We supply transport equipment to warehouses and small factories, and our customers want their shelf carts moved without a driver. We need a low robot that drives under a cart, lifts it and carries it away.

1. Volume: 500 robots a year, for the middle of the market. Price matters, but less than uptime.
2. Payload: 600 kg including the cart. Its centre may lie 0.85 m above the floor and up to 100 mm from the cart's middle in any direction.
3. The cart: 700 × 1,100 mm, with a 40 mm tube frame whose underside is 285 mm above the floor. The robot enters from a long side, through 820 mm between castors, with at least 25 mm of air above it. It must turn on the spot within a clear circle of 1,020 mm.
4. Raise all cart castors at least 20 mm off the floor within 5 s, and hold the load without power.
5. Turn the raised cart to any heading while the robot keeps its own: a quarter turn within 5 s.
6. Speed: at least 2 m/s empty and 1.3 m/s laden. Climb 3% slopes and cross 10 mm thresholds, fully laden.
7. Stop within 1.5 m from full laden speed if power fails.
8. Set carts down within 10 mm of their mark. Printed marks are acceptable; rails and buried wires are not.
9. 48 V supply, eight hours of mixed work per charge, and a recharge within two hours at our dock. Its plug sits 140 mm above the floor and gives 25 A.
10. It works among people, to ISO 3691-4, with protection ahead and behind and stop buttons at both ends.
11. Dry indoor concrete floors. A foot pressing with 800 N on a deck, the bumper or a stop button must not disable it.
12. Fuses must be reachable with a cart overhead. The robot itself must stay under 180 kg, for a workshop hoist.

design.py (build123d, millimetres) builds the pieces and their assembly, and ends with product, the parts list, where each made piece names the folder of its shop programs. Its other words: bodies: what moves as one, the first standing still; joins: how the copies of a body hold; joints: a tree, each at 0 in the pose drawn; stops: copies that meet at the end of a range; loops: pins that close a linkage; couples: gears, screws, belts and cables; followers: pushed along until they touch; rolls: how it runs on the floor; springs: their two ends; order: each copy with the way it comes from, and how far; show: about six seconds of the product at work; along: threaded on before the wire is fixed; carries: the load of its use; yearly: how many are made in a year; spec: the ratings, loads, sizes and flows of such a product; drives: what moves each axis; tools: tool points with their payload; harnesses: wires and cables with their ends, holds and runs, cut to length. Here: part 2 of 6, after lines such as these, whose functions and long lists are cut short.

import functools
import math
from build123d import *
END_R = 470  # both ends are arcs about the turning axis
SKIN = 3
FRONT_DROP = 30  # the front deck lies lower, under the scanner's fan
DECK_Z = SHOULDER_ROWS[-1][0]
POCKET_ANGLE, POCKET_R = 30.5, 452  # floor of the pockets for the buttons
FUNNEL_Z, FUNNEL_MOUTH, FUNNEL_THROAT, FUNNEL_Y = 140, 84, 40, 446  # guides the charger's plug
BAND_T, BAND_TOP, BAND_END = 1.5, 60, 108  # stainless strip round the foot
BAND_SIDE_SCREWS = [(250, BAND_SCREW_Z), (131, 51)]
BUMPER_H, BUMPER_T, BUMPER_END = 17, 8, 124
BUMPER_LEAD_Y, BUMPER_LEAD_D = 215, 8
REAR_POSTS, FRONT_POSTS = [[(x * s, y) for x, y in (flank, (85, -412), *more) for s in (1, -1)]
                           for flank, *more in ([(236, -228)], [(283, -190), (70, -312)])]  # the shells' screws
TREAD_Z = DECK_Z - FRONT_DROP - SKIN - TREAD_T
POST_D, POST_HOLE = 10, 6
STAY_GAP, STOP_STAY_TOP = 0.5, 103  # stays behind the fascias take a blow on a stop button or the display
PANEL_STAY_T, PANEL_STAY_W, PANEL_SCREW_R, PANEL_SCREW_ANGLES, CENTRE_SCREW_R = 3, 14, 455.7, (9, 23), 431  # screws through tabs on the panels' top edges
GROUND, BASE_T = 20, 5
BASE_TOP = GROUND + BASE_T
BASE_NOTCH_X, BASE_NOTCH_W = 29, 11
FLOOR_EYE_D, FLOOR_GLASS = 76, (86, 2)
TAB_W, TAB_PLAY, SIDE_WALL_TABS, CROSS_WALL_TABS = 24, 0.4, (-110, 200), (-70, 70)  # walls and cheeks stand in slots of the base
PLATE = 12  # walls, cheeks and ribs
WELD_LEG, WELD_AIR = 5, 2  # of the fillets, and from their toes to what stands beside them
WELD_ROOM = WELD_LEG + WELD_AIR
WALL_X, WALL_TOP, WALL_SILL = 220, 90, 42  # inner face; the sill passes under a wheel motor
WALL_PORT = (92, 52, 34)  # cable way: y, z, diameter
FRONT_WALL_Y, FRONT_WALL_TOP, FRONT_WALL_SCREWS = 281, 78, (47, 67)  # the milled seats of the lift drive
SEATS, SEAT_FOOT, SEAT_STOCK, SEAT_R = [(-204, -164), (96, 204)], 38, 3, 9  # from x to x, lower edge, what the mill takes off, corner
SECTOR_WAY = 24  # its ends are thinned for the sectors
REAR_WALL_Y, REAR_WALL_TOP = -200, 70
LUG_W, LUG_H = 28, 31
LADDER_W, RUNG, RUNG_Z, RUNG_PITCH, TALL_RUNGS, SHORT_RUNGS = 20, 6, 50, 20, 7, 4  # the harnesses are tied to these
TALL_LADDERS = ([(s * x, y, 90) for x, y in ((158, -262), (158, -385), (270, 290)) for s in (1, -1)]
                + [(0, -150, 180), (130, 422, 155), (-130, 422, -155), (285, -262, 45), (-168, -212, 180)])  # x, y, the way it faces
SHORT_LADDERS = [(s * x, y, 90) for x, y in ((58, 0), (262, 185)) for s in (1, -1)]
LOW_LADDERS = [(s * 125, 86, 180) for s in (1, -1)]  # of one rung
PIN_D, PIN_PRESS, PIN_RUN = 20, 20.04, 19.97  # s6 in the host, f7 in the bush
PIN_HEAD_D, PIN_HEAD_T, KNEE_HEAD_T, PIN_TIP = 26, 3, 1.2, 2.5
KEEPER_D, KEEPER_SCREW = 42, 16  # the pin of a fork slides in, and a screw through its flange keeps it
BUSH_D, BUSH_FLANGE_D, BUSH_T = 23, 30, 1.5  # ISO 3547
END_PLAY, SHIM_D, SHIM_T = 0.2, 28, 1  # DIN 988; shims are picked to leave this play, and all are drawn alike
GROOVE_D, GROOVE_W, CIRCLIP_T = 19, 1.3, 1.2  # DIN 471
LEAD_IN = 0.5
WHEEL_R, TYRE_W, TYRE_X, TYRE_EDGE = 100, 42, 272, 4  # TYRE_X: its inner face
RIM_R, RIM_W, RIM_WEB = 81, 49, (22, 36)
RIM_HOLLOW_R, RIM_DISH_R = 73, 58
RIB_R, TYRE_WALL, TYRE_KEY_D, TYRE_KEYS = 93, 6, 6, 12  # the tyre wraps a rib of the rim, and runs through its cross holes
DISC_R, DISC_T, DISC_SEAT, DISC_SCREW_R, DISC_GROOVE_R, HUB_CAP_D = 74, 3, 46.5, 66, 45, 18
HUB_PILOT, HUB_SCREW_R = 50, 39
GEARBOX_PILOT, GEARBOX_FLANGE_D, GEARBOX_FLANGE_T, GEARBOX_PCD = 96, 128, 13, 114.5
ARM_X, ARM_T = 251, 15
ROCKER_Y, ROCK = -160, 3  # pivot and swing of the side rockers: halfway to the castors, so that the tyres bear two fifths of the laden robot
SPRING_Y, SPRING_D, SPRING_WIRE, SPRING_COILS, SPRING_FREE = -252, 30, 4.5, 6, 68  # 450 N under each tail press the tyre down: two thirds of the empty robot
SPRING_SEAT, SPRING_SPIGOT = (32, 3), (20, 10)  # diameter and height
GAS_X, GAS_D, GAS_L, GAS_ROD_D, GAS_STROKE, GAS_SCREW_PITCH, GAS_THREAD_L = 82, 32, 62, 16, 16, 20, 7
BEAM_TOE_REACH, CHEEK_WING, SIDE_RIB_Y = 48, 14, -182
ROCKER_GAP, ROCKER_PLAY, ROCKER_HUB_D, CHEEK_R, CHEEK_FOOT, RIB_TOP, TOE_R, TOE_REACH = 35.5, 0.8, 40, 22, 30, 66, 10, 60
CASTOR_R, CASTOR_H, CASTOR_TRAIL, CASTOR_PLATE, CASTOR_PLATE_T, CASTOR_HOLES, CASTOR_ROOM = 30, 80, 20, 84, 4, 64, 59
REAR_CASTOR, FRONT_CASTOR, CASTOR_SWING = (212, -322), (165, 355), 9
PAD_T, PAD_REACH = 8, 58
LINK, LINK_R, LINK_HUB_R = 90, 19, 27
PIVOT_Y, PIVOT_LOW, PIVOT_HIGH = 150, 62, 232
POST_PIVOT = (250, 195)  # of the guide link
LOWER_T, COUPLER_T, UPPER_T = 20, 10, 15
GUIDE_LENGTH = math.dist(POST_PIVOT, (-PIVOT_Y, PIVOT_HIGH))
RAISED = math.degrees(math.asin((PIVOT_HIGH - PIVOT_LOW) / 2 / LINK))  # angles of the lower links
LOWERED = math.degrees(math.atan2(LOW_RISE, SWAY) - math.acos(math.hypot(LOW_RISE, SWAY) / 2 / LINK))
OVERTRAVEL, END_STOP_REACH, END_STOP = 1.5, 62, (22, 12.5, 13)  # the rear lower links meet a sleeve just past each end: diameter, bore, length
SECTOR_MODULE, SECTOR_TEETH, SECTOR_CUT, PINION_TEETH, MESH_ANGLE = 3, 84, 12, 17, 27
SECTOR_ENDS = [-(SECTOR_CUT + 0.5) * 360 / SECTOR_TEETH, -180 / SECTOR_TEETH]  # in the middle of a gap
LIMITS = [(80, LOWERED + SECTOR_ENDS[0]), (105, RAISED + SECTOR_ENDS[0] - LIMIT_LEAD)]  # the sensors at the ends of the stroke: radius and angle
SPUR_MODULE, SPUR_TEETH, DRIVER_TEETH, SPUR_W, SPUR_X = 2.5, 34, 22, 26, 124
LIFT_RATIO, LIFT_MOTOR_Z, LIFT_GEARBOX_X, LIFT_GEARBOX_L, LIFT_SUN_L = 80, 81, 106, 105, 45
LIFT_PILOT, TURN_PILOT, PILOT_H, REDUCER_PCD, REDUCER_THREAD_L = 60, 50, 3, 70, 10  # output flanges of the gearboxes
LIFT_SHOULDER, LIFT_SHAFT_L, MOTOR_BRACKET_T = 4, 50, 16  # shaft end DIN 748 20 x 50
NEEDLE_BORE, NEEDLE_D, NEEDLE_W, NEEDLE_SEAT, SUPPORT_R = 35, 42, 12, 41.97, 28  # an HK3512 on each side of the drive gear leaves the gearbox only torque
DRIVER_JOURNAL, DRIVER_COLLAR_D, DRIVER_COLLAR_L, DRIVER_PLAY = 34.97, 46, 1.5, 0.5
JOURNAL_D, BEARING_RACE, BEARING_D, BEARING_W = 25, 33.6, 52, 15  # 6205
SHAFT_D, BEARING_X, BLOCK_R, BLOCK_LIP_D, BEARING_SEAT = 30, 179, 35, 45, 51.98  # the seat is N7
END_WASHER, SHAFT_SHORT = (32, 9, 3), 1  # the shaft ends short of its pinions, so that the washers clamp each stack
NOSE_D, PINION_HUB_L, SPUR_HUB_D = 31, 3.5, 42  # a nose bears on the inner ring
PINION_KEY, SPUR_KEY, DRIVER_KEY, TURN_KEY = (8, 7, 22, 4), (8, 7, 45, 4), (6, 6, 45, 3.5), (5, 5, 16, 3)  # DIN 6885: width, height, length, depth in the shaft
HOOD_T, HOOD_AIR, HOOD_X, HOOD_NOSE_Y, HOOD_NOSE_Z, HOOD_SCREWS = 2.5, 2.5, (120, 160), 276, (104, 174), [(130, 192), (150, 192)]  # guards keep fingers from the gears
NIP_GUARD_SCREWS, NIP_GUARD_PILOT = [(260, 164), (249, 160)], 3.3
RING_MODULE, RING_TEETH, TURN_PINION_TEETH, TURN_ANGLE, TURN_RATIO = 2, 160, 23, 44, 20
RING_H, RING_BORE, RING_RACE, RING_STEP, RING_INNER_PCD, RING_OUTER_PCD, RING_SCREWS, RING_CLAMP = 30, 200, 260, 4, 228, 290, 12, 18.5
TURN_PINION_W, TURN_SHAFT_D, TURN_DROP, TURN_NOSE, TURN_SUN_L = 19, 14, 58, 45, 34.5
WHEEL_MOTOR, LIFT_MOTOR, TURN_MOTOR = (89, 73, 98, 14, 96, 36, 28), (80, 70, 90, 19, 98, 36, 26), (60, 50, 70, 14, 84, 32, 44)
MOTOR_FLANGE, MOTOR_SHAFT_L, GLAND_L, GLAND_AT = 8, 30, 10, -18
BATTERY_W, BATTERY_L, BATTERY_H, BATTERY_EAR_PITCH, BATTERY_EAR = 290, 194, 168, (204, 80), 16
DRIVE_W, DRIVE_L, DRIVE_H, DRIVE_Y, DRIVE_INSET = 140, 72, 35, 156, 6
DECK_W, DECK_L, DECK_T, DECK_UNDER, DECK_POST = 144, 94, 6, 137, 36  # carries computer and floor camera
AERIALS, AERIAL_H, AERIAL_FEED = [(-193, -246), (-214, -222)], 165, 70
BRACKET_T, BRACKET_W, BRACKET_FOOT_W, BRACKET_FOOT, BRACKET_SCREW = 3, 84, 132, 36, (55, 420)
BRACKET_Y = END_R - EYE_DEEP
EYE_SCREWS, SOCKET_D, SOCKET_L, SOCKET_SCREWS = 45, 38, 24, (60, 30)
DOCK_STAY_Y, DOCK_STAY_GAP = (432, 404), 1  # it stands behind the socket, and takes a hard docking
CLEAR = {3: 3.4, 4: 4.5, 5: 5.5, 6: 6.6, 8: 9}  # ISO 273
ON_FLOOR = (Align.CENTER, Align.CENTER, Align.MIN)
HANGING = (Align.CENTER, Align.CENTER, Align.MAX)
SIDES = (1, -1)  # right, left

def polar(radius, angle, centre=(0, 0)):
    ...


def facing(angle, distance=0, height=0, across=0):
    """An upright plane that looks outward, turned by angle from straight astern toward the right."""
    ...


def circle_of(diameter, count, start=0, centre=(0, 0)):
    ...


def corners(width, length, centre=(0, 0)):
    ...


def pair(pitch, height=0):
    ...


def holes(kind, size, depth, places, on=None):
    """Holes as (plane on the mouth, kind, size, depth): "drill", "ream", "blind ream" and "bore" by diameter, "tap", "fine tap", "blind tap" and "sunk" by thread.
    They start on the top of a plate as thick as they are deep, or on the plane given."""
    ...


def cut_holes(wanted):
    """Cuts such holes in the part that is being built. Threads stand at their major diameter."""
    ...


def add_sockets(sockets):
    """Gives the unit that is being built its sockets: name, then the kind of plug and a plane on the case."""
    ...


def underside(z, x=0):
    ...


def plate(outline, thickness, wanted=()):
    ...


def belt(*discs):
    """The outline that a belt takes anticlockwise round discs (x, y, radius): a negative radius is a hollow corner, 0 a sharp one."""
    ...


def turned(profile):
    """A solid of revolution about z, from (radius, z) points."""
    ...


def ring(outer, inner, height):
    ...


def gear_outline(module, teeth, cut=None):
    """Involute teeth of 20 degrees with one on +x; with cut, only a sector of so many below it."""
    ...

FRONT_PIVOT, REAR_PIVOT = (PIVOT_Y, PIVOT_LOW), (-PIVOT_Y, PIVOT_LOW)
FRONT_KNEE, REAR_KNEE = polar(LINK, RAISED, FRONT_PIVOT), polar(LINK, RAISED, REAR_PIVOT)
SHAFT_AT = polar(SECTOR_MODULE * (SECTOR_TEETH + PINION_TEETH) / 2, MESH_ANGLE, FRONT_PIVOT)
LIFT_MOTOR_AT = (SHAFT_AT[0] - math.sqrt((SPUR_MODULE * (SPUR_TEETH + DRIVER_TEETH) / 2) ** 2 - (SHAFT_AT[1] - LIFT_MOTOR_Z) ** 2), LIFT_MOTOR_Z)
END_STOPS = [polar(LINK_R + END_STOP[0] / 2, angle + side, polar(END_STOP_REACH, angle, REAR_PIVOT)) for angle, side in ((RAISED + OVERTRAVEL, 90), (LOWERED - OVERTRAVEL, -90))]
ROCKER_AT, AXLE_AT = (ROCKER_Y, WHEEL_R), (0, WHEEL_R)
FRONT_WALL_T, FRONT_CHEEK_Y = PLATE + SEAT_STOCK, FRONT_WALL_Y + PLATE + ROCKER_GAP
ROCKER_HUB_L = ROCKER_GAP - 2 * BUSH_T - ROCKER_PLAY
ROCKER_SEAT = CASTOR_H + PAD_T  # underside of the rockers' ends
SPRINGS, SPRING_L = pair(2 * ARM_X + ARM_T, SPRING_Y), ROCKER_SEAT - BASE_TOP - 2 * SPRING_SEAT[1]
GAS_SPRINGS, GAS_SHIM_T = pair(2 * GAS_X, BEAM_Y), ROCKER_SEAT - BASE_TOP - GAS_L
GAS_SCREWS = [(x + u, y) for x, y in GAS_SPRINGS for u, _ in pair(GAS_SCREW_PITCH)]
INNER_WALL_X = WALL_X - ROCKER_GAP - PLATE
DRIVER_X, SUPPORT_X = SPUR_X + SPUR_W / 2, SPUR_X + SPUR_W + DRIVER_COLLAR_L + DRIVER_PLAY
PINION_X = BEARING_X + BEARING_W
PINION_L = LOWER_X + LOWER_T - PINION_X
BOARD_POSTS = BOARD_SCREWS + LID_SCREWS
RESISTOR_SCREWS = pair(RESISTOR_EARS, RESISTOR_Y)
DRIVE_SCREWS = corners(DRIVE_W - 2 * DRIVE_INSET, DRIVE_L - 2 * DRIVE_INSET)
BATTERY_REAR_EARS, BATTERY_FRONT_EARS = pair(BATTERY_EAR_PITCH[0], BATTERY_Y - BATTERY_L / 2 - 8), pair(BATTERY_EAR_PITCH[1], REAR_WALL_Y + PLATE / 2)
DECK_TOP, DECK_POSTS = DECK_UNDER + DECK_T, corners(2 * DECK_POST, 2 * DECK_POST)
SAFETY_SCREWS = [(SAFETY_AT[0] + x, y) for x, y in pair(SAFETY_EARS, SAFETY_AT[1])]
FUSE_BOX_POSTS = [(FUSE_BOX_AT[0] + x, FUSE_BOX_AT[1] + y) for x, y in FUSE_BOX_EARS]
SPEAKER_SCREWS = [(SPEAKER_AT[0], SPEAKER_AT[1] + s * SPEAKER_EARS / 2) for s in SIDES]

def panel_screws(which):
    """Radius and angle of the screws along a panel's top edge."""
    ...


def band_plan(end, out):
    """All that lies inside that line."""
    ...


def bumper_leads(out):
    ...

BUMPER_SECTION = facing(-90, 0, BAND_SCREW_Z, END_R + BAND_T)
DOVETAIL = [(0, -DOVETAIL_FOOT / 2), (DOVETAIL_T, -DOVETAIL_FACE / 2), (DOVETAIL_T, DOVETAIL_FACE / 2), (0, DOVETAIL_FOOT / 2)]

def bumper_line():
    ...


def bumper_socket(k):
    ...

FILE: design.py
def make_bumper():
    with BuildPart() as edge:
        with BuildSketch(BUMPER_SECTION) as section:
            Rectangle(BUMPER_T, BUMPER_H, align=(Align.MIN, Align.CENTER))
            fillet(section.vertices().group_by(Axis.X)[-1], 5.5)
            Polygon(*DOVETAIL, align=None, mode=Mode.SUBTRACT)
        sweep(path=bumper_line())
        with Locations(bumper_leads(BAND_T + 4)[0]):  # its socket passes through rail and band
            Cylinder(BUMPER_LEAD_D / 2 - 0.5, 10, align=HANGING)
        add_sockets({"io": bumper_socket(0)})
        mirror(about=Plane.YZ)
    return edge.part


# ================================================================ welded chassis
def base_outline():
    with BuildSketch() as outline:
        add(band_plan(0, BAND_T))
        mirror(about=Plane.XZ)
        for s in SIDES:
            add(belt(*[(s * x, s * y, 0) for x, y in ((TYRE_X - 3, 80), (TYRE_X - 3, -80), (292, -80), (330, -128), (330, 128), (292, 80))]), mode=Mode.SUBTRACT)
        for (x, y), angle in ((REAR_CASTOR, 90), (FRONT_CASTOR, 0)):
            with Locations(*pair(2 * x, y)):
                SlotCenterToCenter(CASTOR_SWING, 2 * CASTOR_ROOM, rotation=angle, mode=Mode.SUBTRACT)
        Circle(FLOOR_EYE_D / 2, mode=Mode.SUBTRACT)
        with Locations(*REAR_POSTS, *[(x, -y) for x, y in FRONT_POSTS], *DECK_POSTS, *FUSE_BOX_POSTS):
            Circle(POST_D / 2 + 0.05, mode=Mode.SUBTRACT)
        for x, places in ((WALL_X, SIDE_WALL_TABS), (INNER_WALL_X, (-PIVOT_Y, PIVOT_Y)), (WALL_X + PLATE + ROCKER_GAP, [ROCKER_Y])):
            with Locations(*[at for y in places for at in pair(2 * x + PLATE, y)]):
                Rectangle(PLATE + TAB_PLAY, TAB_W + TAB_PLAY, mode=Mode.SUBTRACT)
        for y, thickness, places in ((REAR_WALL_Y, PLATE, CROSS_WALL_TABS), (FRONT_WALL_Y - SEAT_STOCK, FRONT_WALL_T, CROSS_WALL_TABS),
                                     (FRONT_CHEEK_Y, PLATE, [0]), (FRONT_CHEEK_Y + PLATE + ROCKER_GAP, PLATE, [0])):
            with Locations(*[(x, y + thickness / 2) for x in places]):
                Rectangle(TAB_W + TAB_PLAY, thickness + TAB_PLAY, mode=Mode.SUBTRACT)
        with Locations(*[Location((x, y, 0), angle) for x, y, angle in TALL_LADDERS + SHORT_LADDERS + LOW_LADDERS]):
            Rectangle(LADDER_W + 0.1, BASE_T + 0.1, mode=Mode.SUBTRACT)
        with Locations(*[(s * BASE_NOTCH_X, -END_R - BAND_T) for s in SIDES]):
            Rectangle(BASE_NOTCH_W, 10, mode=Mode.SUBTRACT)
    return outline.sketch


BASE_HOLES = (holes("tap", 3, BASE_T, BOARD_POSTS)
              + holes("tap", 4, BASE_T, [(x, y + DRIVE_Y) for x, y in DRIVE_SCREWS] + SAFETY_SCREWS + SPEAKER_SCREWS + HOOD_SCREWS + RESISTOR_SCREWS)
              + holes("tap", 5, BASE_T, corners(2 * BRACKET_SCREW[0], 2 * BRACKET_SCREW[1]) + BATTERY_REAR_EARS + AERIALS)
              + holes("sunk", 6, BASE_T, [(x, -y) for x, y in GAS_SCREWS], underside(0)))


def make_base_plate():
    return plate(base_outline(), BASE_T, BASE_HOLES)


def add_tabs(places):
    """Gives the outline that is being drawn its tabs for the base."""
    with Locations(*[(at, GROUND) for at in places]):
        Rectangle(TAB_W, BASE_T, align=(Align.CENTER, Align.MIN))


def side_wall_outline():
    rear, front, gap = REAR_WALL_Y - WELD_ROOM, FRONT_WALL_Y + PLATE + WELD_ROOM, WHEEL_MOTOR[0] / 2 + 8
    with BuildSketch() as outline:
        add(belt((rear, BASE_TOP, 0), (front, BASE_TOP, 0), (front, FRONT_WALL_TOP, 0), (*SHAFT_AT, -18), (*POST_PIVOT, LINK_R),
                 (*FRONT_KNEE, 40), (112, WALL_TOP + 10, -10), (gap + 8, WALL_TOP - 8, 8), (gap - 8, WALL_SILL + 8, -8),
                 (8 - gap, WALL_SILL + 8, -8), (-gap - 8, WALL_TOP - 8, 8), (-118, WALL_TOP + 10, -10), (*END_STOPS[0], 16), (rear, REAR_WALL_TOP, 0)))
        add_tabs(SIDE_WALL_TABS)
        # The guide link's post is braced round a window, in which the head of the knee pin runs.
        SlotArc(Edge.make_three_point_arc(*[polar(LINK, angle, FRONT_PIVOT) for angle in (LOWERED - OVERTRAVEL, (LOWERED + RAISED) / 2, RAISED + OVERTRAVEL)]),
                PIN_HEAD_D + 5, mode=Mode.SUBTRACT)
        with Locations(WALL_PORT[:2]):
            Circle(WALL_PORT[2] / 2, mode=Mode.SUBTRACT)
    return outline.sketch


SIDE_WALL_HOLES = (holes("ream", PIN_D, PLATE, [FRONT_PIVOT, REAR_PIVOT, POST_PIVOT, ROCKER_AT]) + holes("tap", 12, PLATE, END_STOPS)
                   + holes("tap", 4, PLATE, [(PIVOT_Y + KEEPER_SCREW, PIVOT_LOW)])
                   + holes("fine tap", 12, PLATE, [polar(*limit, FRONT_PIVOT) for limit in LIMITS]) + holes("drill", CLEAR[4], PLATE, NIP_GUARD_SCREWS))


def make_side_wall():
    return plate(side_wall_outline(), PLATE, SIDE_WALL_HOLES)


def inner_wall_outline():
    """With the side wall it forks both lower links, and it doubles the sill under the wheel motor."""
    end, knee = PIVOT_Y + CHEEK_FOOT, PIVOT_Y - CHEEK_FOOT - 8
    with BuildSketch() as outline:
        add(belt((-end, BASE_TOP, 0), (end, BASE_TOP, 0), (*FRONT_PIVOT, CHEEK_R), (knee, WALL_SILL + 10, -10), (-knee, WALL_SILL + 10, -10), (*REAR_PIVOT, CHEEK_R)))
        add_tabs((-PIVOT_Y, PIVOT_Y))
    return outline.sketch


INNER_WALL_HOLES = holes("ream", PIN_D, PLATE, [FRONT_PIVOT, REAR_PIVOT]) + holes("tap", 4, PLATE, [(-PIVOT_Y, PIVOT_LOW + KEEPER_SCREW)])


def make_inner_wall():
    return plate(inner_wall_outline(), PLATE, INNER_WALL_HOLES)


def dock_stay_outline():
    (toe, back), face = DOCK_STAY_Y, BRACKET_Y - BRACKET_T - SOCKET_L - DOCK_STAY_GAP
    return belt((-toe, BASE_TOP, 0), (-back, BASE_TOP, 0), (-back - 3, FUNNEL_Z + 9, 3), (3 - face, FUNNEL_Z + 9, 3), (-face - 10, FUNNEL_Z - 25, -10), (10 - toe, 50, 10))


def make_dock_stay():
    return plate(dock_stay_outline(), PLATE)


def stop_stay_outline():
    """It stands on edge, and reaches round under a pocket to the back of its floor."""
    face = POCKET_R - SKIN - STAY_GAP
    return belt((face, BASE_TOP, 0), (face + 12, BASE_TOP, 0), (face + 7, 48, 5), (face + 3, 66, -3), (face - 2, STOP_STAY_TOP - 2, 2),
                (face - 7, STOP_STAY_TOP - 2, 2), (face - 7, 64, 5), (face - 5, 34, -5))


def make_stop_stay():
    return plate(stop_stay_outline(), BASE_T)


def panel_stay_outline():
    """From a post to the tabs of a fascia."""
    first, last = PANEL_SCREW_ANGLES
    with BuildSketch() as outline:
        SlotArc(Edge.make_three_point_arc(*[polar(PANEL_SCREW_R, angle - 90) for angle in (first, (first + last) / 2, last)]), PANEL_STAY_W)
        with Locations(REAR_POSTS[2]):
            Circle(POST_D / 2 + PANEL_STAY_T)
            Rectangle(POST_D + 2 * PANEL_STAY_T, 36, align=(Align.CENTER, Align.MAX))
            Circle(POST_D / 2 + 0.05, mode=Mode.SUBTRACT)
    return outline.sketch


PANEL_STAY_HOLES = holes("tap", 4, PANEL_STAY_T, [polar(*screw) for screw in panel_screws("right")])


def make_panel_stay():
    return plate(panel_stay_outline(), PANEL_STAY_T, PANEL_STAY_HOLES)


def strip_outline(length, top, tabs=()):
    """An upright plate that stands on the base, with its lower corners cut back for the welds."""
    with BuildSketch() as outline:
        with Locations((0, BASE_TOP)):
            Rectangle(length, top - BASE_TOP, align=(Align.CENTER, Align.MIN))
        chamfer(outline.vertices().group_by(Axis.Y)[0], 6)
        if tabs:
            add_tabs(tabs)
    return outline.sketch


def front_wall_outline():
    return strip_outline(2 * WALL_X, FRONT_WALL_TOP + SEAT_STOCK, CROSS_WALL_TABS)


FRONT_WALL_PLACES = [(x, z) for x in (PINION_X - LOWER_T / 2, LOWER_T / 2 - PINION_X, LIFT_GEARBOX_X + MOTOR_BRACKET_T / 2, SUPPORT_X + NEEDLE_W / 2) for z in FRONT_WALL_SCREWS]
FRONT_WALL_HOLES = holes("drill", CLEAR[8] + 1, FRONT_WALL_T, [(-x, z) for x, z in FRONT_WALL_PLACES])  # each block settles where its bearing puts it


def make_front_wall():
    """Its seats are milled after welding, from the sectors' pivot bores."""
    with BuildPart() as wall:
        add(plate(front_wall_outline(), FRONT_WALL_T, FRONT_WALL_HOLES))
        with Locations(*pair(2 * WALL_X)):
            Box(2 * SECTOR_WAY, 2 * WALL_TOP, SEAT_STOCK, align=ON_FLOOR, mode=Mode.SUBTRACT)
        for start, end in SEATS:
            with BuildSketch(edge_on(-(start + end) / 2, SEAT_FOOT, 90, 0)):
                with Locations((0, FRONT_WALL_T - SEAT_STOCK)):
                    RectangleRounded(end - start, 2 * FRONT_WALL_T, SEAT_R)
            extrude(amount=FRONT_WALL_TOP, mode=Mode.SUBTRACT)
            with Locations((-(start + end) / 2, FRONT_WALL_TOP)):
                Box(end - start, SEAT_STOCK, FRONT_WALL_T, align=(Align.CENTER, Align.MIN, Align.MIN), mode=Mode.SUBTRACT)
    return wall.part


def edge_on(x, y, angle, thickness):
    """A plane on the middle of a plate's edge, which looks toward angle; its x runs clockwise along the edge."""
    return Plane((x, y, thickness / 2), x_dir=(*polar(1, angle - 90), 0), z_dir=(*polar(1, angle), 0))


REAR_WALL_HOLES = holes("blind tap", 5, 8, [(x, 0) for x, _ in BATTERY_FRONT_EARS], edge_on(0, REAR_WALL_TOP, 90, PLATE))


def make_rear_wall():
    return plate(strip_outline(2 * WALL_X, REAR_WALL_TOP, CROSS_WALL_TABS), PLATE, REAR_WALL_HOLES)


def make_battery_rail():
    return plate(strip_outline(BATTERY_L, RIB_TOP), BASE_T)


def make_rocker_rib():
    return plate(strip_outline(ROCKER_GAP, RIB_TOP), PLATE)


def cheek_outline():
    with BuildSketch() as outline:
        add(belt((-CHEEK_FOOT, BASE_TOP, 0), (CHEEK_FOOT + WELD_LEG, BASE_TOP, 0), (0, WHEEL_R, CHEEK_R)))
        add_tabs([0])
        with Locations((-PIVOT_Y - ROCKER_Y, PIVOT_LOW)):  # way for the reamer of the lift's rear pivot
            Circle(PIN_D / 2 + 1, mode=Mode.SUBTRACT)
    return outline.sketch


CHEEK_HOLES = holes("ream", PIN_D, PLATE, [AXLE_AT]) + holes("tap", 4, PLATE, [(KEEPER_SCREW, WHEEL_R)])


def make_rocker_cheek():
    return plate(cheek_outline(), PLATE, CHEEK_HOLES)


def beam_cheek_outline():
    """Its wings stiffen the base on both sides of the gas springs."""
    tip = GAS_X + GAS_D / 2
    half = [(tip, BASE_TOP, 0), (tip - 4, BASE_TOP + CHEEK_WING - 4, 4), (CHEEK_R + 12, RIB_TOP, -12)]
    with BuildSketch() as outline:
        add(belt(*half, (0, WHEEL_R, CHEEK_R), *[(-x, z, r) for x, z, r in half[::-1]]))
        add_tabs([0])
    return outline.sketch


def make_beam_cheek():
    return plate(beam_cheek_outline(), PLATE, CHEEK_HOLES)


def band_lug_outline():
    return belt((-LUG_W / 2, BASE_TOP, 0), (LUG_W / 2, BASE_TOP, 0), *[(s * (LUG_W / 2 - 3), BASE_TOP + LUG_H - 3, 3) for s in SIDES])


BAND_LUG_HOLES, END_LUG_HOLES = [holes("tap", 4, BASE_T, [(0, z)]) for _, z in BAND_SIDE_SCREWS]


def make_band_lug():
    return plate(band_lug_outline(), BASE_T, BAND_LUG_HOLES)


def make_end_lug():
    return plate(band_lug_outline(), BASE_T, END_LUG_HOLES)


def ladder_outline(rungs):
    """It stands in a slot of the base; the tall ones reach up to the tread plate."""
    top = TREAD_Z if rungs == TALL_RUNGS else RUNG_Z + (rungs - 1) * RUNG_PITCH + RUNG / 2
    with BuildSketch() as outline:
        with Locations((0, GROUND)):
            Rectangle(LADDER_W, top - GROUND, align=(Align.CENTER, Align.MIN))
        fillet(outline.vertices().group_by(Axis.Y)[-1], 3)
        with Locations(*[(0, RUNG_Z + (k - 0.5) * RUNG_PITCH) for k in range(rungs)]):
            RectangleRounded(LADDER_W - 2 * BASE_T, RUNG_PITCH - RUNG, 2, mode=Mode.SUBTRACT)
    return outline.sketch


def make_tall_ladder():
    return plate(ladder_outline(TALL_RUNGS), BASE_T)


def make_short_ladder():
    return plate(ladder_outline(SHORT_RUNGS), BASE_T)


def make_low_ladder():
    return plate(ladder_outline(1), BASE_T)


REAR_POST_L = DECK_Z - SKIN - GROUND
FRONT_POST_L = REAR_POST_L - FRONT_DROP
DECK_POST_L = DECK_UNDER - GROUND
TREAD_POST_L = TREAD_Z - GROUND


def post_holes(length):
    return holes("blind tap", 5, 11, [(0, 0)], Plane.XY.offset(length))


def post(length):
    with BuildPart() as rod:
        Cylinder(POST_D / 2, length, align=ON_FLOOR)
        cut_holes(post_holes(length))
    return rod.part


def make_rear_post():
    return post(REAR_POST_L)


def make_front_post():
    return post(FRONT_POST_L)


def make_tread_post():
    return post(TREAD_POST_L)


def make_deck_post():
    return post(DECK_POST_L)


# ================================================================ pins and bushes
def pin_end(start, run, way=-1):
    """Profile from the host's face at start: the running length, room for the shim, and the circlip's groove."""
    r, groove = PIN_RUN / 2, run + END_PLAY + SHIM_T
    tip = groove + GROOVE_W + PIN_TIP
    return [(x, start + way * z) for x, z in ((PIN_PRESS / 2, 0), (r, 0), (r, groove), (GROOVE_D / 2, groove), (GROOVE_D / 2, groove + GROOVE_W),
                                              (r, groove + GROOVE_W), (r, tip - 1), (r - 1, tip), (0, tip))]


PIN_HEAD = [(0, PIN_HEAD_T), (PIN_HEAD_D / 2, PIN_HEAD_T), (PIN_HEAD_D / 2, 0), (PIN_PRESS / 2, 0)]
ROCKER_PIN_L = 2 * PLATE + ROCKER_GAP - 0.5
PIN_PROFILES = {
    "Link pin": PIN_HEAD + pin_end(-PLATE, BUSH_T + UPPER_T),
    "Knee pin": [(r, min(z, KNEE_HEAD_T)) for r, z in PIN_HEAD] + pin_end(-LOWER_T, 2 * BUSH_T + COUPLER_T + UPPER_T),
    "Guide pin": pin_end(0, BUSH_T + UPPER_T, 1)[::-1] + pin_end(-UPPER_T, BUSH_T + UPPER_T),
    "Rocker pin": [(0, PIN_HEAD_T), (KEEPER_D / 2, PIN_HEAD_T), (KEEPER_D / 2, 0), (PIN_RUN / 2, 0),
                   (PIN_RUN / 2, 1 - ROCKER_PIN_L), (PIN_RUN / 2 - 1, -ROCKER_PIN_L), (0, -ROCKER_PIN_L)],
}
KEEPER_HOLES = holes("drill", CLEAR[4], PIN_HEAD_T, [(KEEPER_SCREW, 0)])


def make_link_pin():
    return turned(PIN_PROFILES["Link pin"])


def make_knee_pin():
    return turned(PIN_PROFILES["Knee pin"])


def make_guide_pin():
    return turned(PIN_PROFILES["Guide pin"])


def make_rocker_pin():
    with BuildPart() as pin:
        add(turned(PIN_PROFILES["Rocker pin"]))
        cut_holes(KEEPER_HOLES)
    return pin.part


def make_bush(length):
    return turned([(PIN_D / 2, -length), (BUSH_D / 2 - 0.2, -length), (BUSH_D / 2, 0.6 - length), (BUSH_D / 2, 0), (BUSH_FLANGE_D / 2, 0),
                   (BUSH_FLANGE_D / 2, BUSH_T), (PIN_D / 2 + LEAD_IN, BUSH_T), (PIN_D / 2, BUSH_T - LEAD_IN)])


def make_circlip():
    with BuildPart() as clip:
        with BuildSketch():
            with Locations((0, 0.5)):
                Circle(GROOVE_D / 2 + 2.1)
            with Locations(*[(s * 3.8, -10.6) for s in SIDES]):
                Circle(2.2)
                Circle(0.9, mode=Mode.SUBTRACT)
            Circle(GROOVE_D / 2, mode=Mode.SUBTRACT)
            Rectangle(3.6, PIN_D, align=(Align.CENTER, Align.MAX), mode=Mode.SUBTRACT)
        extrude(amount=CIRCLIP_T)
    return clip.part


# ================================================================ rockers, castors and wheels
def toe(reach):
    """Height of the middle of a toe, that far from the pivot, which meets the base at the end of the swing."""
    across, down = polar(1, ROCK)
    return WHEEL_R - (WHEEL_R - BASE_TOP - TOE_R - reach * down) / across


def rocker_arm_outline():
    tail, heel = REAR_CASTOR[1] - CASTOR_PLATE / 2 + 8, ROCKER_Y - TOE_REACH
    eye = WHEEL_R - BASE_TOP + ROCKER_Y * math.sin(math.radians(ROCK))
    with BuildSketch() as outline:
        add(belt((*AXLE_AT, eye), (-100, 166, -40), (*ROCKER_AT, 30), (tail + 8, ROCKER_SEAT + 10, 10), (heel - TOE_R - 4, ROCKER_SEAT - 5, -5),
                 (heel, toe(TOE_REACH), TOE_R), (ROCKER_Y - 20, 57, -15), (-84, 57, -15)))
        with Locations(ROCKER_AT):
            Circle(ROCKER_HUB_D / 2 + 0.1, mode=Mode.SUBTRACT)
    return outline.sketch


GEARBOX_SCREWS = [polar(GEARBOX_PCD / 2, 90 * k + 15 * s) for k in range(4) for s in SIDES]
ROCKER_ARM_HOLES = holes("bore", GEARBOX_PILOT, ARM_T, [AXLE_AT]) + holes("tap", 6, ARM_T, [(y, z + WHEEL_R) for y, z in GEARBOX_SCREWS])


def make_rocker_arm():
    return plate(rocker_arm_outline(), ARM_T, ROCKER_ARM_HOLES)


def cross_beam_outline():
    half = [(22, 60, -12), (BEAM_TOE_REACH, toe(BEAM_TOE_REACH), TOE_R), (BEAM_TOE_REACH + TOE_R + 12, ROCKER_SEAT - 10, -10), (FRONT_CASTOR[0] + 8, ROCKER_SEAT + 7, 7)]
    with BuildSketch() as outline:
        add(belt(*half, (0, 60, 72), *[(-x, z, r) for x, z, r in half[::-1]]))
        with Locations(AXLE_AT):
            Circle(ROCKER_HUB_D / 2 + 0.1, mode=Mode.SUBTRACT)
    return outline.sketch


def make_cross_beam():
    return plate(cross_beam_outline(), ARM_T)


ROCKER_HUB_HOLES = holes("ream", BUSH_D, ROCKER_HUB_L, [(0, 0)])


def make_rocker_hub():
    with BuildPart() as hub:
        Cylinder(ROCKER_HUB_D / 2, ROCKER_HUB_L, align=ON_FLOOR)
        cut_holes(ROCKER_HUB_HOLES)
    return hub.part

SPRING_SEAT_PROFILE = [(0, SPRING_SPIGOT[1]), (SPRING_SPIGOT[0] / 2 - 1, SPRING_SPIGOT[1]), (SPRING_SPIGOT[0] / 2, SPRING_SPIGOT[1] - 1),
                       (SPRING_SPIGOT[0] / 2, SPRING_SEAT[1]), (SPRING_SEAT[0] / 2, SPRING_SEAT[1]), (SPRING_SEAT[0] / 2, 0), (0, 0)]


def make_spring_seat():
    return turned(SPRING_SEAT_PROFILE)


def make_rocker_spring():
    return ring(SPRING_D, SPRING_D - 2 * SPRING_WIRE, SPRING_L)


GAS_BODY_L = GAS_L - GAS_STROKE - 1


def make_gas_spring():
    rod, floor = GAS_ROD_D / 2 + 0.03, GAS_THREAD_L + 3
    with BuildPart() as tube:
        add(turned([(0, 0), (GAS_D / 2, 0), (GAS_D / 2, GAS_BODY_L), (rod, GAS_BODY_L), (rod, floor + GAS_STROKE + 4), (rod + 2, floor + GAS_STROKE + 4), (rod + 2, floor), (0, floor)]))
        with Locations(*pair(GAS_SCREW_PITCH)):
            Cylinder(3, GAS_THREAD_L, align=ON_FLOOR, mode=Mode.SUBTRACT)
    return tube.part


def make_gas_spring_rod():
    rod, foot = GAS_ROD_D / 2, GAS_THREAD_L + 3 + GAS_STROKE
    return turned([(0, foot), (rod + 1.5, foot), (rod + 1.5, foot + 4), (rod, foot + 4), (rod, GAS_L - 1), (rod - 3, GAS_L), (0, GAS_L)])


def gas_shim_outline():
    with BuildSketch() as outline:
        Circle(GAS_D / 2)
        with Locations(*pair(GAS_SCREW_PITCH)):
            Circle(CLEAR[6] / 2, mode=Mode.SUBTRACT)
    return outline.sketch


def make_gas_spring_shim():
    """It is picked so that the rod just touches the level beam"""
    return plate(gas_shim_outline(), GAS_SHIM_T)


def castor_pad_outline():
    half = CASTOR_PLATE / 2 - 7
    return belt((-half, -half, 5), (PAD_REACH - 5, -half, 5), (PAD_REACH - 5, half, 5), (-half, half, 5))


CASTOR_PAD_HOLES = holes("tap", 8, PAD_T, corners(CASTOR_HOLES, CASTOR_HOLES))


def make_castor_pad():
    return plate(castor_pad_outline(), PAD_T, CASTOR_PAD_HOLES)


def make_castor_plate():
    with BuildPart() as top:
        with BuildSketch(Plane.XY.offset(CASTOR_H)):
            RectangleRounded(CASTOR_PLATE, CASTOR_PLATE, 8)
            with GridLocations(CASTOR_HOLES, CASTOR_HOLES, 2, 2):
                Circle(CLEAR[8] / 2, mode=Mode.SUBTRACT)
        extrude(amount=-CASTOR_PLATE_T)
        with Locations((0, 0, CASTOR_H)):
            Cylinder(20, 12, align=HANGING)
    return top.part


def make_castor_fork():
    with BuildPart() as fork:
        with Locations((0, 0, CASTOR_H - CASTOR_PLATE_T - 0.1)):
            Cylinder(31, 13, align=HANGING)
            Cylinder(20.03, 8, align=HANGING, mode=Mode.SUBTRACT)
        extrude(Plane.YZ * belt((-CASTOR_TRAIL, CASTOR_R, 12), (22, 64, 0), (-28, 64, 0)), amount=5, both=True)
        with Locations(Plane.YZ), Locations((-CASTOR_TRAIL, CASTOR_R)):
            Cylinder(6.03, 12, mode=Mode.SUBTRACT)
    return fork.part


def make_castor_wheel():  # a pair on one axle
    with BuildPart() as wheels:
        with Locations(*[(0, 0, s * 15.2) for s in SIDES]):
            Cylinder(CASTOR_R, 20)
        fillet(wheels.edges().filter_by(GeomType.CIRCLE), 3)
        Cylinder(6, 52)
    return wheels.part


RIM_RIB = [(RIM_R, TYRE_WALL), (RIB_R, TYRE_WALL), (RIB_R, TYRE_W - TYRE_WALL), (RIM_R, TYRE_W - TYRE_WALL)]
RIM_PROFILE = [(RIM_HOLLOW_R, 0), (RIM_R, 0), *RIM_RIB, (RIM_R, RIM_W - 1), (RIM_R - 1, RIM_W), (DISC_R + 0.5, RIM_W), (DISC_R + 0.5, DISC_SEAT), (RIM_DISH_R, DISC_SEAT),
               (RIM_DISH_R, RIM_WEB[1]), (HUB_PILOT / 2, RIM_WEB[1]), (HUB_PILOT / 2, RIM_WEB[0] + 1), (HUB_PILOT / 2 + 1, RIM_WEB[0]), (RIM_HOLLOW_R, RIM_WEB[0])]
HUB_SCREWS, DISC_SCREWS = circle_of(2 * HUB_SCREW_R, 8), circle_of(2 * DISC_SCREW_R, 6, 30)
RIM_HOLES = (holes("drill", CLEAR[5], RIM_WEB[1] - RIM_WEB[0], HUB_SCREWS, Plane.XY.offset(RIM_WEB[1]))
             + holes("blind tap", 4, 11, DISC_SCREWS, Plane.XY.offset(DISC_SEAT))
             + holes("drill", TYRE_KEY_D, TYRE_W - 2 * TYRE_WALL, circle_of(RIM_R + RIB_R, TYRE_KEYS), underside(TYRE_WALL)))


def make_wheel_rim():
    with BuildPart() as rim:
        add(turned(RIM_PROFILE))
        cut_holes(RIM_HOLES)
    return rim.part


def make_tyre():  # polyurethane, moulded onto the blasted and primed rim
    with BuildPart() as tyre:
        Cylinder(WHEEL_R, TYRE_W, align=ON_FLOOR)
        fillet(tyre.edges().filter_by(GeomType.CIRCLE), TYRE_EDGE)
        Hole(RIM_R)
        add(make_wheel_rim(), mode=Mode.SUBTRACT)
    return tyre.part


DISC_HOLES = holes("sunk", 4, DISC_T, DISC_SCREWS) + holes("drill", HUB_CAP_D + 1, DISC_T, [(0, 0)])


def make_wheel_disc():
    with BuildPart() as disc:
        Cone(DISC_R, DISC_R - 0.2, DISC_T, align=ON_FLOOR)
        with Locations((0, 0, DISC_T + 0.6)):
            Torus(DISC_GROOVE_R, 1.2, mode=Mode.SUBTRACT)
        cut_holes(DISC_HOLES)
    return disc.part


# ================================================================ servo motors and gearboxes
# A motor's flange face is at z = 0 and its shaft points to +z; its leads leave toward +x.
def motor_screws(motor):
    return circle_of(motor[2], 4, 45)


def motor_section(motor):
    with BuildSketch() as section:
        RectangleRounded(motor[0], motor[0], 7)
        with Locations(*circle_of(motor[2] + 16, 4, 45)):
            RectangleRounded(23, 23, 5, mode=Mode.SUBTRACT)
    return section.sketch


def glands(motor):
    """Where the power lead and the feedback lead leave, and that of a wheel's safety encoder."""
    frame, _, _, _, length, brake, encoder = motor
    across, end = -GLAND_AT if motor == LIFT_MOTOR else GLAND_AT, -length - brake - encoder / 2
    return [facing(90, frame / 2 + GLAND_L, z, across) for z in (12 - length, end)] + [facing(-90, frame / 2 + GLAND_L, end)] * (motor == WHEEL_MOTOR)


TURN_SOCKETS = {"supply": ("XT30", underside(-sum(TURN_MOTOR[4:]), 10)), "control": ("Micro-Fit 2x3", underside(-sum(TURN_MOTOR[4:]), -10)),
                "encoder": ("Micro-Fit 2x3", Plane(underside(-sum(TURN_MOTOR[4:])).location * Pos(0, 17)))}


def make_motor_stator(motor):
    frame, pilot, _, shaft, length, _, _ = motor
    with BuildPart() as stator:
        extrude(motor_section(motor), amount=-length)
        with BuildSketch():
            RectangleRounded(frame, frame, 7)
            with Locations(*motor_screws(motor)):
                Circle(CLEAR[5] / 2, mode=Mode.SUBTRACT)
        extrude(amount=-MOTOR_FLANGE)
        Cylinder(pilot / 2 - 0.02, 2.5, align=ON_FLOOR)
        if motor != TURN_MOTOR:
            with Locations(glands(motor)[0]):
                Cylinder(7, GLAND_L + 5, align=HANGING)
        with Locations((0, 0, -length / 2)):
            Cylinder(0.29 * frame + 0.5, length - 30, mode=Mode.SUBTRACT)
        Hole(shaft / 2 + 0.03)
    return stator.part


def make_motor_rotor(motor):
    frame, _, _, shaft, length, brake, _ = motor
    with BuildPart() as rotor:
        with Locations((0, 0, MOTOR_SHAFT_L)):
            Cylinder(shaft / 2, MOTOR_SHAFT_L + length + brake + 8, align=HANGING)
        with Locations((0, 0, -length / 2)):
            Cylinder(0.29 * frame, length - 30.2)
        with Locations((0, 0, -length - brake / 2)):  # brake disc
            Cylinder(0.33 * frame, 4)
    return rotor.part


def make_motor_brake(motor):
    frame, _, _, shaft, length, brake, _ = motor
    with BuildPart() as housing:
        extrude(Plane.XY.offset(-length) * motor_section(motor), amount=-brake)
        with Locations((0, 0, -length - brake / 2)):
            Cylinder(0.33 * frame + 1, 4.6, mode=Mode.SUBTRACT)
            Cylinder(shaft / 2 + 1, brake, mode=Mode.SUBTRACT)
    return housing.part


def make_motor_encoder(motor):
    _, _, _, shaft, length, brake, encoder = motor
    with BuildPart() as cap:
        extrude(Plane.XY.offset(-length - brake) * motor_section(motor), amount=-encoder)
        with Locations((0, 0, -length - brake)):
            Cylinder(shaft / 2 + 1, 9, align=HANGING, mode=Mode.SUBTRACT)
        if motor == TURN_MOTOR:  # its drive is built in
            add_sockets(TURN_SOCKETS)
        else:
            with Locations(*glands(motor)[1:]):
                Cylinder(5.5, GLAND_L + 5, align=HANGING)
    return cap.part


SUN_D, CLAMP_WALL, CLAMP_END = 28, 11, 14  # the sun shaft grips the motor's by a slit hub


def clamp_seat(motor):
    """The face under the head of the hub's screw."""
    return facing(-11, 4, 8.5, motor[3] / 2 + 4)


def cut_motor_seat(motor, plane, depth):
    """A gearbox's input: the recess for the motor's pilot, its four threads, the bore of the sun shaft, and a way for the key. The plane looks into the gearbox."""
    with Locations(plane):
        Cylinder(motor[1] / 2, 3, align=ON_FLOOR, mode=Mode.SUBTRACT)
        Cylinder(SUN_D / 2 + 0.03, depth, align=ON_FLOOR, mode=Mode.SUBTRACT)
        Cylinder(motor[3] / 2 + CLAMP_WALL + 1, CLAMP_END + 1, align=ON_FLOOR, mode=Mode.SUBTRACT)
        with Locations(clamp_seat(motor)):
            Cylinder(3.75, motor[0], align=ON_FLOOR, mode=Mode.SUBTRACT)
        with Locations(*motor_screws(motor)):
            Cylinder(2.5, 11, align=ON_FLOOR, mode=Mode.SUBTRACT)


def make_sun_shaft(motor, length):
    with BuildPart() as sun:
        with Locations((0, 0, 4)):
            Cylinder(SUN_D / 2, length - 4, align=ON_FLOOR)
            Cylinder(motor[3] / 2 + CLAMP_WALL, CLAMP_END - 4, align=ON_FLOOR)
        Cylinder(motor[3] / 2, MOTOR_SHAFT_L + 1, align=ON_FLOOR, mode=Mode.SUBTRACT)
        with Locations(clamp_seat(motor)):
            for d, reach, align in ((7.5, 20, ON_FLOOR), (CLEAR[4], 4, HANGING), (4, 24, HANGING)):
                Cylinder(d / 2, reach, align=align, mode=Mode.SUBTRACT)
            with Locations((0, 0, -4)):
                Box(2 * CLAMP_WALL, MOTOR_SHAFT_L, 1, mode=Mode.SUBTRACT)
    return sun.part


SPINDLE_D, SPINDLE_L = 70, 35  # carries the wheel hub on two bearings


def make_wheel_gearbox():
    with BuildPart() as housing:
        Cylinder(GEARBOX_FLANGE_D / 2, GEARBOX_FLANGE_T, align=HANGING)
        with Locations(*GEARBOX_SCREWS):
            Hole(3.25)
        Cylinder(GEARBOX_PILOT / 2 - 0.02, ARM_T + 1, align=ON_FLOOR)
        Cylinder(SPINDLE_D / 2, SPINDLE_L, align=ON_FLOOR)
        cut_motor_seat(WHEEL_MOTOR, Plane.XY.offset(-GEARBOX_FLANGE_T), GEARBOX_FLANGE_T + SPINDLE_L)
    return housing.part


HUB_FACE = TYRE_X + RIM_WEB[0] - ARM_X


def make_wheel_hub():
    start, pilot, cap = ARM_T + 2, HUB_FACE + 12, TYRE_X - ARM_X + DISC_SEAT + DISC_T
    with BuildPart() as hub:
        add(turned([(0, SPINDLE_L + 0.1), (SPINDLE_D / 2 + 0.03, SPINDLE_L + 0.1), (SPINDLE_D / 2 + 0.03, start), (47, start), (47, HUB_FACE),
                    (HUB_PILOT / 2 - 0.02, HUB_FACE), (HUB_PILOT / 2 - 0.02, pilot), (HUB_CAP_D / 2, pilot), (HUB_CAP_D / 2, cap), (0, cap)]))
        with Locations(Plane.XY.offset(HUB_FACE)), Locations(*HUB_SCREWS):
            Cylinder(2.5, 14, align=HANGING, mode=Mode.SUBTRACT)
    return hub.part


REDUCER_SCREWS = circle_of(REDUCER_PCD, 4, 45)


def cut_reducer_face(pilot, thread, bore, depth):
    Cylinder(pilot / 2 - 0.02, PILOT_H, align=ON_FLOOR)
    with Locations((0, 0, PILOT_H)):
        Cylinder(bore / 2 + 0.03, depth + PILOT_H, align=HANGING, mode=Mode.SUBTRACT)
    with Locations(*REDUCER_SCREWS):
        Cylinder(thread / 2, REDUCER_THREAD_L, align=HANGING, mode=Mode.SUBTRACT)


def make_lift_gearbox():
    with BuildPart() as housing:
        Cylinder(LIFT_MOTOR[0] / 2, LIFT_GEARBOX_L - 20, align=HANGING)
        with BuildSketch(Plane.XY.offset(-LIFT_GEARBOX_L)):
            RectangleRounded(LIFT_MOTOR[0] + 1, LIFT_MOTOR[0] + 1, 10)
        extrude(amount=20)
        cut_reducer_face(LIFT_PILOT, 6, JOURNAL_D, LIFT_GEARBOX_L)
        cut_motor_seat(LIFT_MOTOR, Plane.XY.offset(-LIFT_GEARBOX_L), LIFT_SUN_L + 0.1)
    return housing.part


TURN_SEAT = Plane((-TURN_NOSE, 0, -TURN_DROP), x_dir=(0, 1, 0), z_dir=(1, 0, 0))


def make_turn_gearbox():
    """Right-angled: the output points up, the motor lies toward -x."""
    frame = TURN_MOTOR[0]
    with BuildPart() as housing:
        with BuildSketch():
            RectangleRounded(frame, frame, 6)
        extrude(amount=-TURN_DROP - frame / 2)
        with Locations((-TURN_NOSE / 2, 0, -TURN_DROP)):
            Box(TURN_NOSE, frame, frame)
        cut_reducer_face(TURN_PILOT, 5, PIN_D, TURN_DROP + 12)
        cut_motor_seat(TURN_MOTOR, TURN_SEAT, TURN_SUN_L + 1.5)
    return housing.part


TURN_SHOULDER = PLATE + RING_STEP
LIFT_OUTPUT_SHAFT = (LIFT_GEARBOX_L - LIFT_SUN_L - 0.2, JOURNAL_D, LIFT_SHOULDER, PIN_D, LIFT_SHAFT_L, DRIVER_KEY, 6)
TURN_OUTPUT_SHAFT = (TURN_DROP + 11.9, PIN_D, TURN_SHOULDER, TURN_SHAFT_D, TURN_PINION_W, TURN_KEY, 6)


def make_output_shaft(inside, collar, shoulder, diameter, length, key, thread):
    """A gearbox's output, with its key and the thread in its end."""
    width, height, key_length, depth = key
    with BuildPart() as shaft:
        add(turned([(0, -inside), (collar / 2, -inside), (collar / 2, shoulder), (diameter / 2 - 0.01, shoulder),
                    (diameter / 2 - 0.01, shoulder + length - 0.5), (0, shoulder + length - 0.5)]))
        with BuildSketch(Plane.YZ):
            with Locations((0, shoulder + length / 2)):
                SlotOverall(key_length, width - 0.02, rotation=90)
        extrude(amount=diameter / 2 - depth + height)
        with Locations((0, 0, shoulder + length)):
            Cylinder(thread / 2, 2.5 * thread, align=HANGING, mode=Mode.SUBTRACT)
    return shaft.part


# ================================================================ lift
LINK_EYES = [(0, 0), (LINK, 0)]


def link_outline():
    return belt(*[(*eye, LINK_R) for eye in LINK_EYES])


LOWER_LINK_HOLES = holes("bore", ROCKER_HUB_D, LOWER_T, LINK_EYES[:1]) + holes("ream", PIN_D, LOWER_T, LINK_EYES[1:])
UPPER_LINK_HOLES = holes("ream", BUSH_D, UPPER_T, LINK_EYES)


def lower_link_outline():
    """A hub like the rockers' is welded into its large eye."""
    with BuildSketch() as outline:
        add(link_outline())
        Circle(LINK_HUB_R)
    return outline.sketch


def make_lower_link():
    return plate(lower_link_outline(), LOWER_T, LOWER_LINK_HOLES)


def make_link_hub():
    return make_rocker_hub()


def make_upper_link():
    return plate(link_outline(), UPPER_T, UPPER_LINK_HOLES)


def sector_outline(radius):
    """The front lower link, with its sector out to radius."""
    with BuildSketch() as outline:
        add(lower_link_outline())
        with BuildLine():
            Polyline(polar(radius, SECTOR_ENDS[0]), (0, 0), polar(radius, SECTOR_ENDS[1]))
            CenterArc((0, 0), radius, SECTOR_ENDS[0], SECTOR_ENDS[1] - SECTOR_ENDS[0])
        make_face()
    return outline.sketch


def make_sector_link():
    with BuildPart() as link:
        with BuildSketch():
            add(sector_outline(SECTOR_MODULE * (SECTOR_TEETH / 2 - 1.25)))
            add(gear_outline(SECTOR_MODULE, SECTOR_TEETH, SECTOR_CUT))
        extrude(amount=LOWER_T)
        cut_holes(LOWER_LINK_HOLES)
    return link.part


def make_end_stop():
    return ring(*END_STOP)


def coupler_outline():
    """It arches over the wheel motor, 3 clear when lift and rocker are both on their stops"""
    return belt((0, 0, LINK_R), (40, 30, -10), (124, 22, -20), (163, -1, -12), (186, -7, 10), (2 * PIVOT_Y, 0, LINK_R), (216, 37, -20), (128, 43, 30), (22, 48, 25))


COUPLER_HOLES = holes("ream", BUSH_D, COUPLER_T, [(0, 0), (2 * PIVOT_Y, 0)])


def make_coupler():
    return plate(coupler_outline(), COUPLER_T, COUPLER_HOLES)


def guide_link_outline():
    """Cranked up over the sector."""
    crank = GUIDE_LENGTH - 90
    return belt((0, 0, LINK_R), (crank, -104, -100), (GUIDE_LENGTH, 0, LINK_R), (crank, -76, 100))


GUIDE_LINK_HOLES = holes("ream", BUSH_D, UPPER_T, [(0, 0), (GUIDE_LENGTH, 0)])


def make_guide_link():
    return plate(guide_link_outline(), UPPER_T, GUIDE_LINK_HOLES)


def keyway_top(bore, key):
    return bore / 2 - key[3] + key[1] + 0.3


# Module, teeth, face width, steps of the hub (diameter, end), bore, key.
GEARS = {"Lift pinion": (SECTOR_MODULE, PINION_TEETH, PINION_L - PINION_HUB_L, [(SPUR_HUB_D, PINION_L - 1), (NOSE_D, PINION_L)], JOURNAL_D, PINION_KEY),
         "Spur gear": (SPUR_MODULE, SPUR_TEETH, SPUR_W, [(SPUR_HUB_D, BEARING_X - SPUR_X - 1), (NOSE_D, BEARING_X - SPUR_X)], JOURNAL_D, SPUR_KEY),
         "Turntable pinion": (RING_MODULE, TURN_PINION_TEETH, TURN_PINION_W, [], TURN_SHAFT_D, TURN_KEY)}


def gear(module, teeth, width, hub, bore, key):
    length = hub[-1][1] if hub else width
    with BuildPart() as wheel:
        extrude(gear_outline(module, teeth), amount=width, dir=(0, 0, 1))
        for diameter, end in hub:
            Cylinder(diameter / 2, end, align=ON_FLOOR)
        cut_holes(holes("bore", bore, length, [(0, 0)]))
        Box(keyway_top(bore, key), key[0], length, align=(Align.MIN, Align.CENTER, Align.MIN), mode=Mode.SUBTRACT)
    return wheel.part


def make_lift_pinion():
    return gear(*GEARS["Lift pinion"])


def make_spur_gear():
    return gear(*GEARS["Spur gear"])


DRIVER_L = SPUR_W + 2 * (DRIVER_COLLAR_L + NEEDLE_W)


def make_drive_gear():
    with BuildPart() as wheel:
        extrude(gear_outline(SPUR_MODULE, DRIVER_TEETH), amount=SPUR_W / 2, both=True)
        Cylinder(DRIVER_COLLAR_D / 2, SPUR_W + 2 * DRIVER_COLLAR_L)
        Cylinder(DRIVER_JOURNAL / 2, DRIVER_L)
        chamfer([edge for k in (0, -1) for edge in wheel.edges().group_by(Axis.Z)[k]], LEAD_IN)
        cut_holes(holes("bore", PIN_D, DRIVER_L, [(0, 0)], Plane.XY.offset(DRIVER_L / 2)))
        Box(keyway_top(PIN_D, DRIVER_KEY), DRIVER_KEY[0], DRIVER_L, align=(Align.MIN, Align.CENTER, Align.CENTER), mode=Mode.SUBTRACT)
    return wheel.part


def make_turntable_pinion():
    return gear(*GEARS["Turntable pinion"])


SHAFT_TIP = PINION_X + PINION_L - SHAFT_SHORT


def shaft_end(shoulder):
    """Profile of one end of the pinion shaft, from the shoulder outward."""
    journal = JOURNAL_D / 2
    return [(SHAFT_D / 2, shoulder), (journal, shoulder), (journal, SHAFT_TIP - LEAD_IN), (journal - LEAD_IN, SHAFT_TIP), (0, SHAFT_TIP)]


PINION_KEY_X, SPUR_KEY_X = SHAFT_TIP - PINION_KEY[2] / 2, (SPUR_X + BEARING_X) / 2
# Middle, length, shaft and key. The pinions' seats run out at the ends, so that square-ended keys bear over their whole length.
KEY_SEATS = [*[(s * (PINION_KEY_X + 2), PINION_KEY[2] + PINION_KEY[0] + 4, JOURNAL_D, PINION_KEY) for s in SIDES], (SPUR_KEY_X, SPUR_KEY[2], JOURNAL_D, SPUR_KEY)]
SHAFT_HOLES = [hole for end in (Plane.XY.offset(SHAFT_TIP), underside(-SHAFT_TIP)) for hole in holes("blind tap", 8, 14, [(0, 0)], end)]


def make_pinion_shaft():
    with BuildPart() as shaft:
        add(turned([(r, -z) for r, z in shaft_end(BEARING_X)[::-1]] + shaft_end(SPUR_X)))
        for z, length, diameter, (width, _, _, depth) in KEY_SEATS:
            with BuildSketch(Plane.YZ.offset(diameter / 2 - depth)):
                with Locations((0, z)):
                    SlotOverall(length, width, rotation=90)
            extrude(amount=depth + 1, mode=Mode.SUBTRACT)
        cut_holes(SHAFT_HOLES)
    return shaft.part


def make_key(key, form):
    with BuildPart() as piece:
        with BuildSketch(Plane.YZ):
            if form == "A":
                SlotOverall(key[2] - 0.1, key[0], rotation=90)
            else:
                Rectangle(key[0], key[2])
        extrude(amount=key[1])
    return piece.part


def wall_screw_holes(thickness, depth=16):
    return holes("blind tap", 8, depth, [(-z, 0) for z in FRONT_WALL_SCREWS], edge_on(FRONT_WALL_Y, 0, 0, thickness))


def hooked(*discs, stock=0):
    """A plate that hooks over a seat of the front wall, and is screwed to it. The hook is milled with the bores, out of that stock"""
    face, top = FRONT_WALL_Y + stock, FRONT_WALL_TOP - stock
    with BuildSketch() as outline:
        add(belt((face, SEAT_FOOT + 1, 0), (face, top, 0), (FRONT_WALL_Y + PLATE, top, 0), (FRONT_WALL_Y + PLATE, FRONT_WALL_TOP + 14, 0), *discs))
        with Locations((FRONT_WALL_Y + 1, FRONT_WALL_TOP - 1)):
            Circle(4.5, mode=Mode.SUBTRACT)
    return outline.sketch


def bearing_block_outline(stock=0):
    return hooked((*SHAFT_AT, BLOCK_R), (SHAFT_AT[0] - BLOCK_R + 1, SEAT_FOOT + 1, 0), stock=stock)


def make_right_bearing_block():
    with BuildPart() as block:
        add(plate(bearing_block_outline(), LOWER_T, wall_screw_holes(LOWER_T)))
        with Locations((*SHAFT_AT, LOWER_T)):
            CounterBoreHole(BLOCK_LIP_D / 2, BEARING_SEAT / 2, BEARING_W)
            Cone(BEARING_SEAT / 2, BEARING_SEAT / 2 + LEAD_IN, LEAD_IN, align=HANGING, mode=Mode.SUBTRACT)
    return block.part


def make_left_bearing_block():
    with BuildPart() as block:
        mirror(make_right_bearing_block(), about=Plane.XY.offset(LOWER_T / 2))
    return block.part


MOTOR_BRACKET_TOP = LIFT_MOTOR_Z + 38


def motor_bracket_outline(stock=0):
    back = LIFT_MOTOR_AT[0] - 28
    return hooked((FRONT_WALL_Y - 18, MOTOR_BRACKET_TOP - 12, 12), (back, MOTOR_BRACKET_TOP - 12, 12), (back, SEAT_FOOT + 13, 12), stock=stock)


MOTOR_BRACKET_HOLES = (holes("bore", NEEDLE_SEAT, MOTOR_BRACKET_T, [LIFT_MOTOR_AT]) + holes("sunk", 6, MOTOR_BRACKET_T, circle_of(REDUCER_PCD, 4, 45, LIFT_MOTOR_AT))
                       + wall_screw_holes(MOTOR_BRACKET_T, 10))
PILOT_SEAT = PILOT_H + 0.5


def make_motor_bracket():
    with BuildPart() as bracket:
        add(plate(motor_bracket_outline(), MOTOR_BRACKET_T, MOTOR_BRACKET_HOLES))
        with Locations(LIFT_MOTOR_AT):
            Cylinder(LIFT_PILOT / 2, PILOT_SEAT, align=ON_FLOOR, mode=Mode.SUBTRACT)
            Cone(LIFT_PILOT / 2 + LEAD_IN, LIFT_PILOT / 2, LEAD_IN, align=ON_FLOOR, mode=Mode.SUBTRACT)
    return bracket.part


def gear_support_outline(stock=0):
    return hooked((*LIFT_MOTOR_AT, SUPPORT_R), (FRONT_WALL_Y - 25, SEAT_FOOT + 1, 0), stock=stock)


GEAR_SUPPORT_HOLES = holes("bore", NEEDLE_SEAT, NEEDLE_W, [LIFT_MOTOR_AT]) + wall_screw_holes(NEEDLE_W, 10)


def make_gear_support():
    return plate(gear_support_outline(), NEEDLE_W, GEAR_SUPPORT_HOLES)


def tip_radius(module, teeth):
    return module * (teeth / 2 + 1)


def hood_outline(room):
    """Round the spur pair, that far from its teeth, and down to the floor."""
    driver, spur = [tip_radius(SPUR_MODULE, teeth) + room for teeth in (DRIVER_TEETH, SPUR_TEETH)]
    return belt((LIFT_MOTOR_AT[0] - driver, 0, 0), (SHAFT_AT[0] + spur, 0, 0), (*SHAFT_AT, spur), (*LIFT_MOTOR_AT, driver))
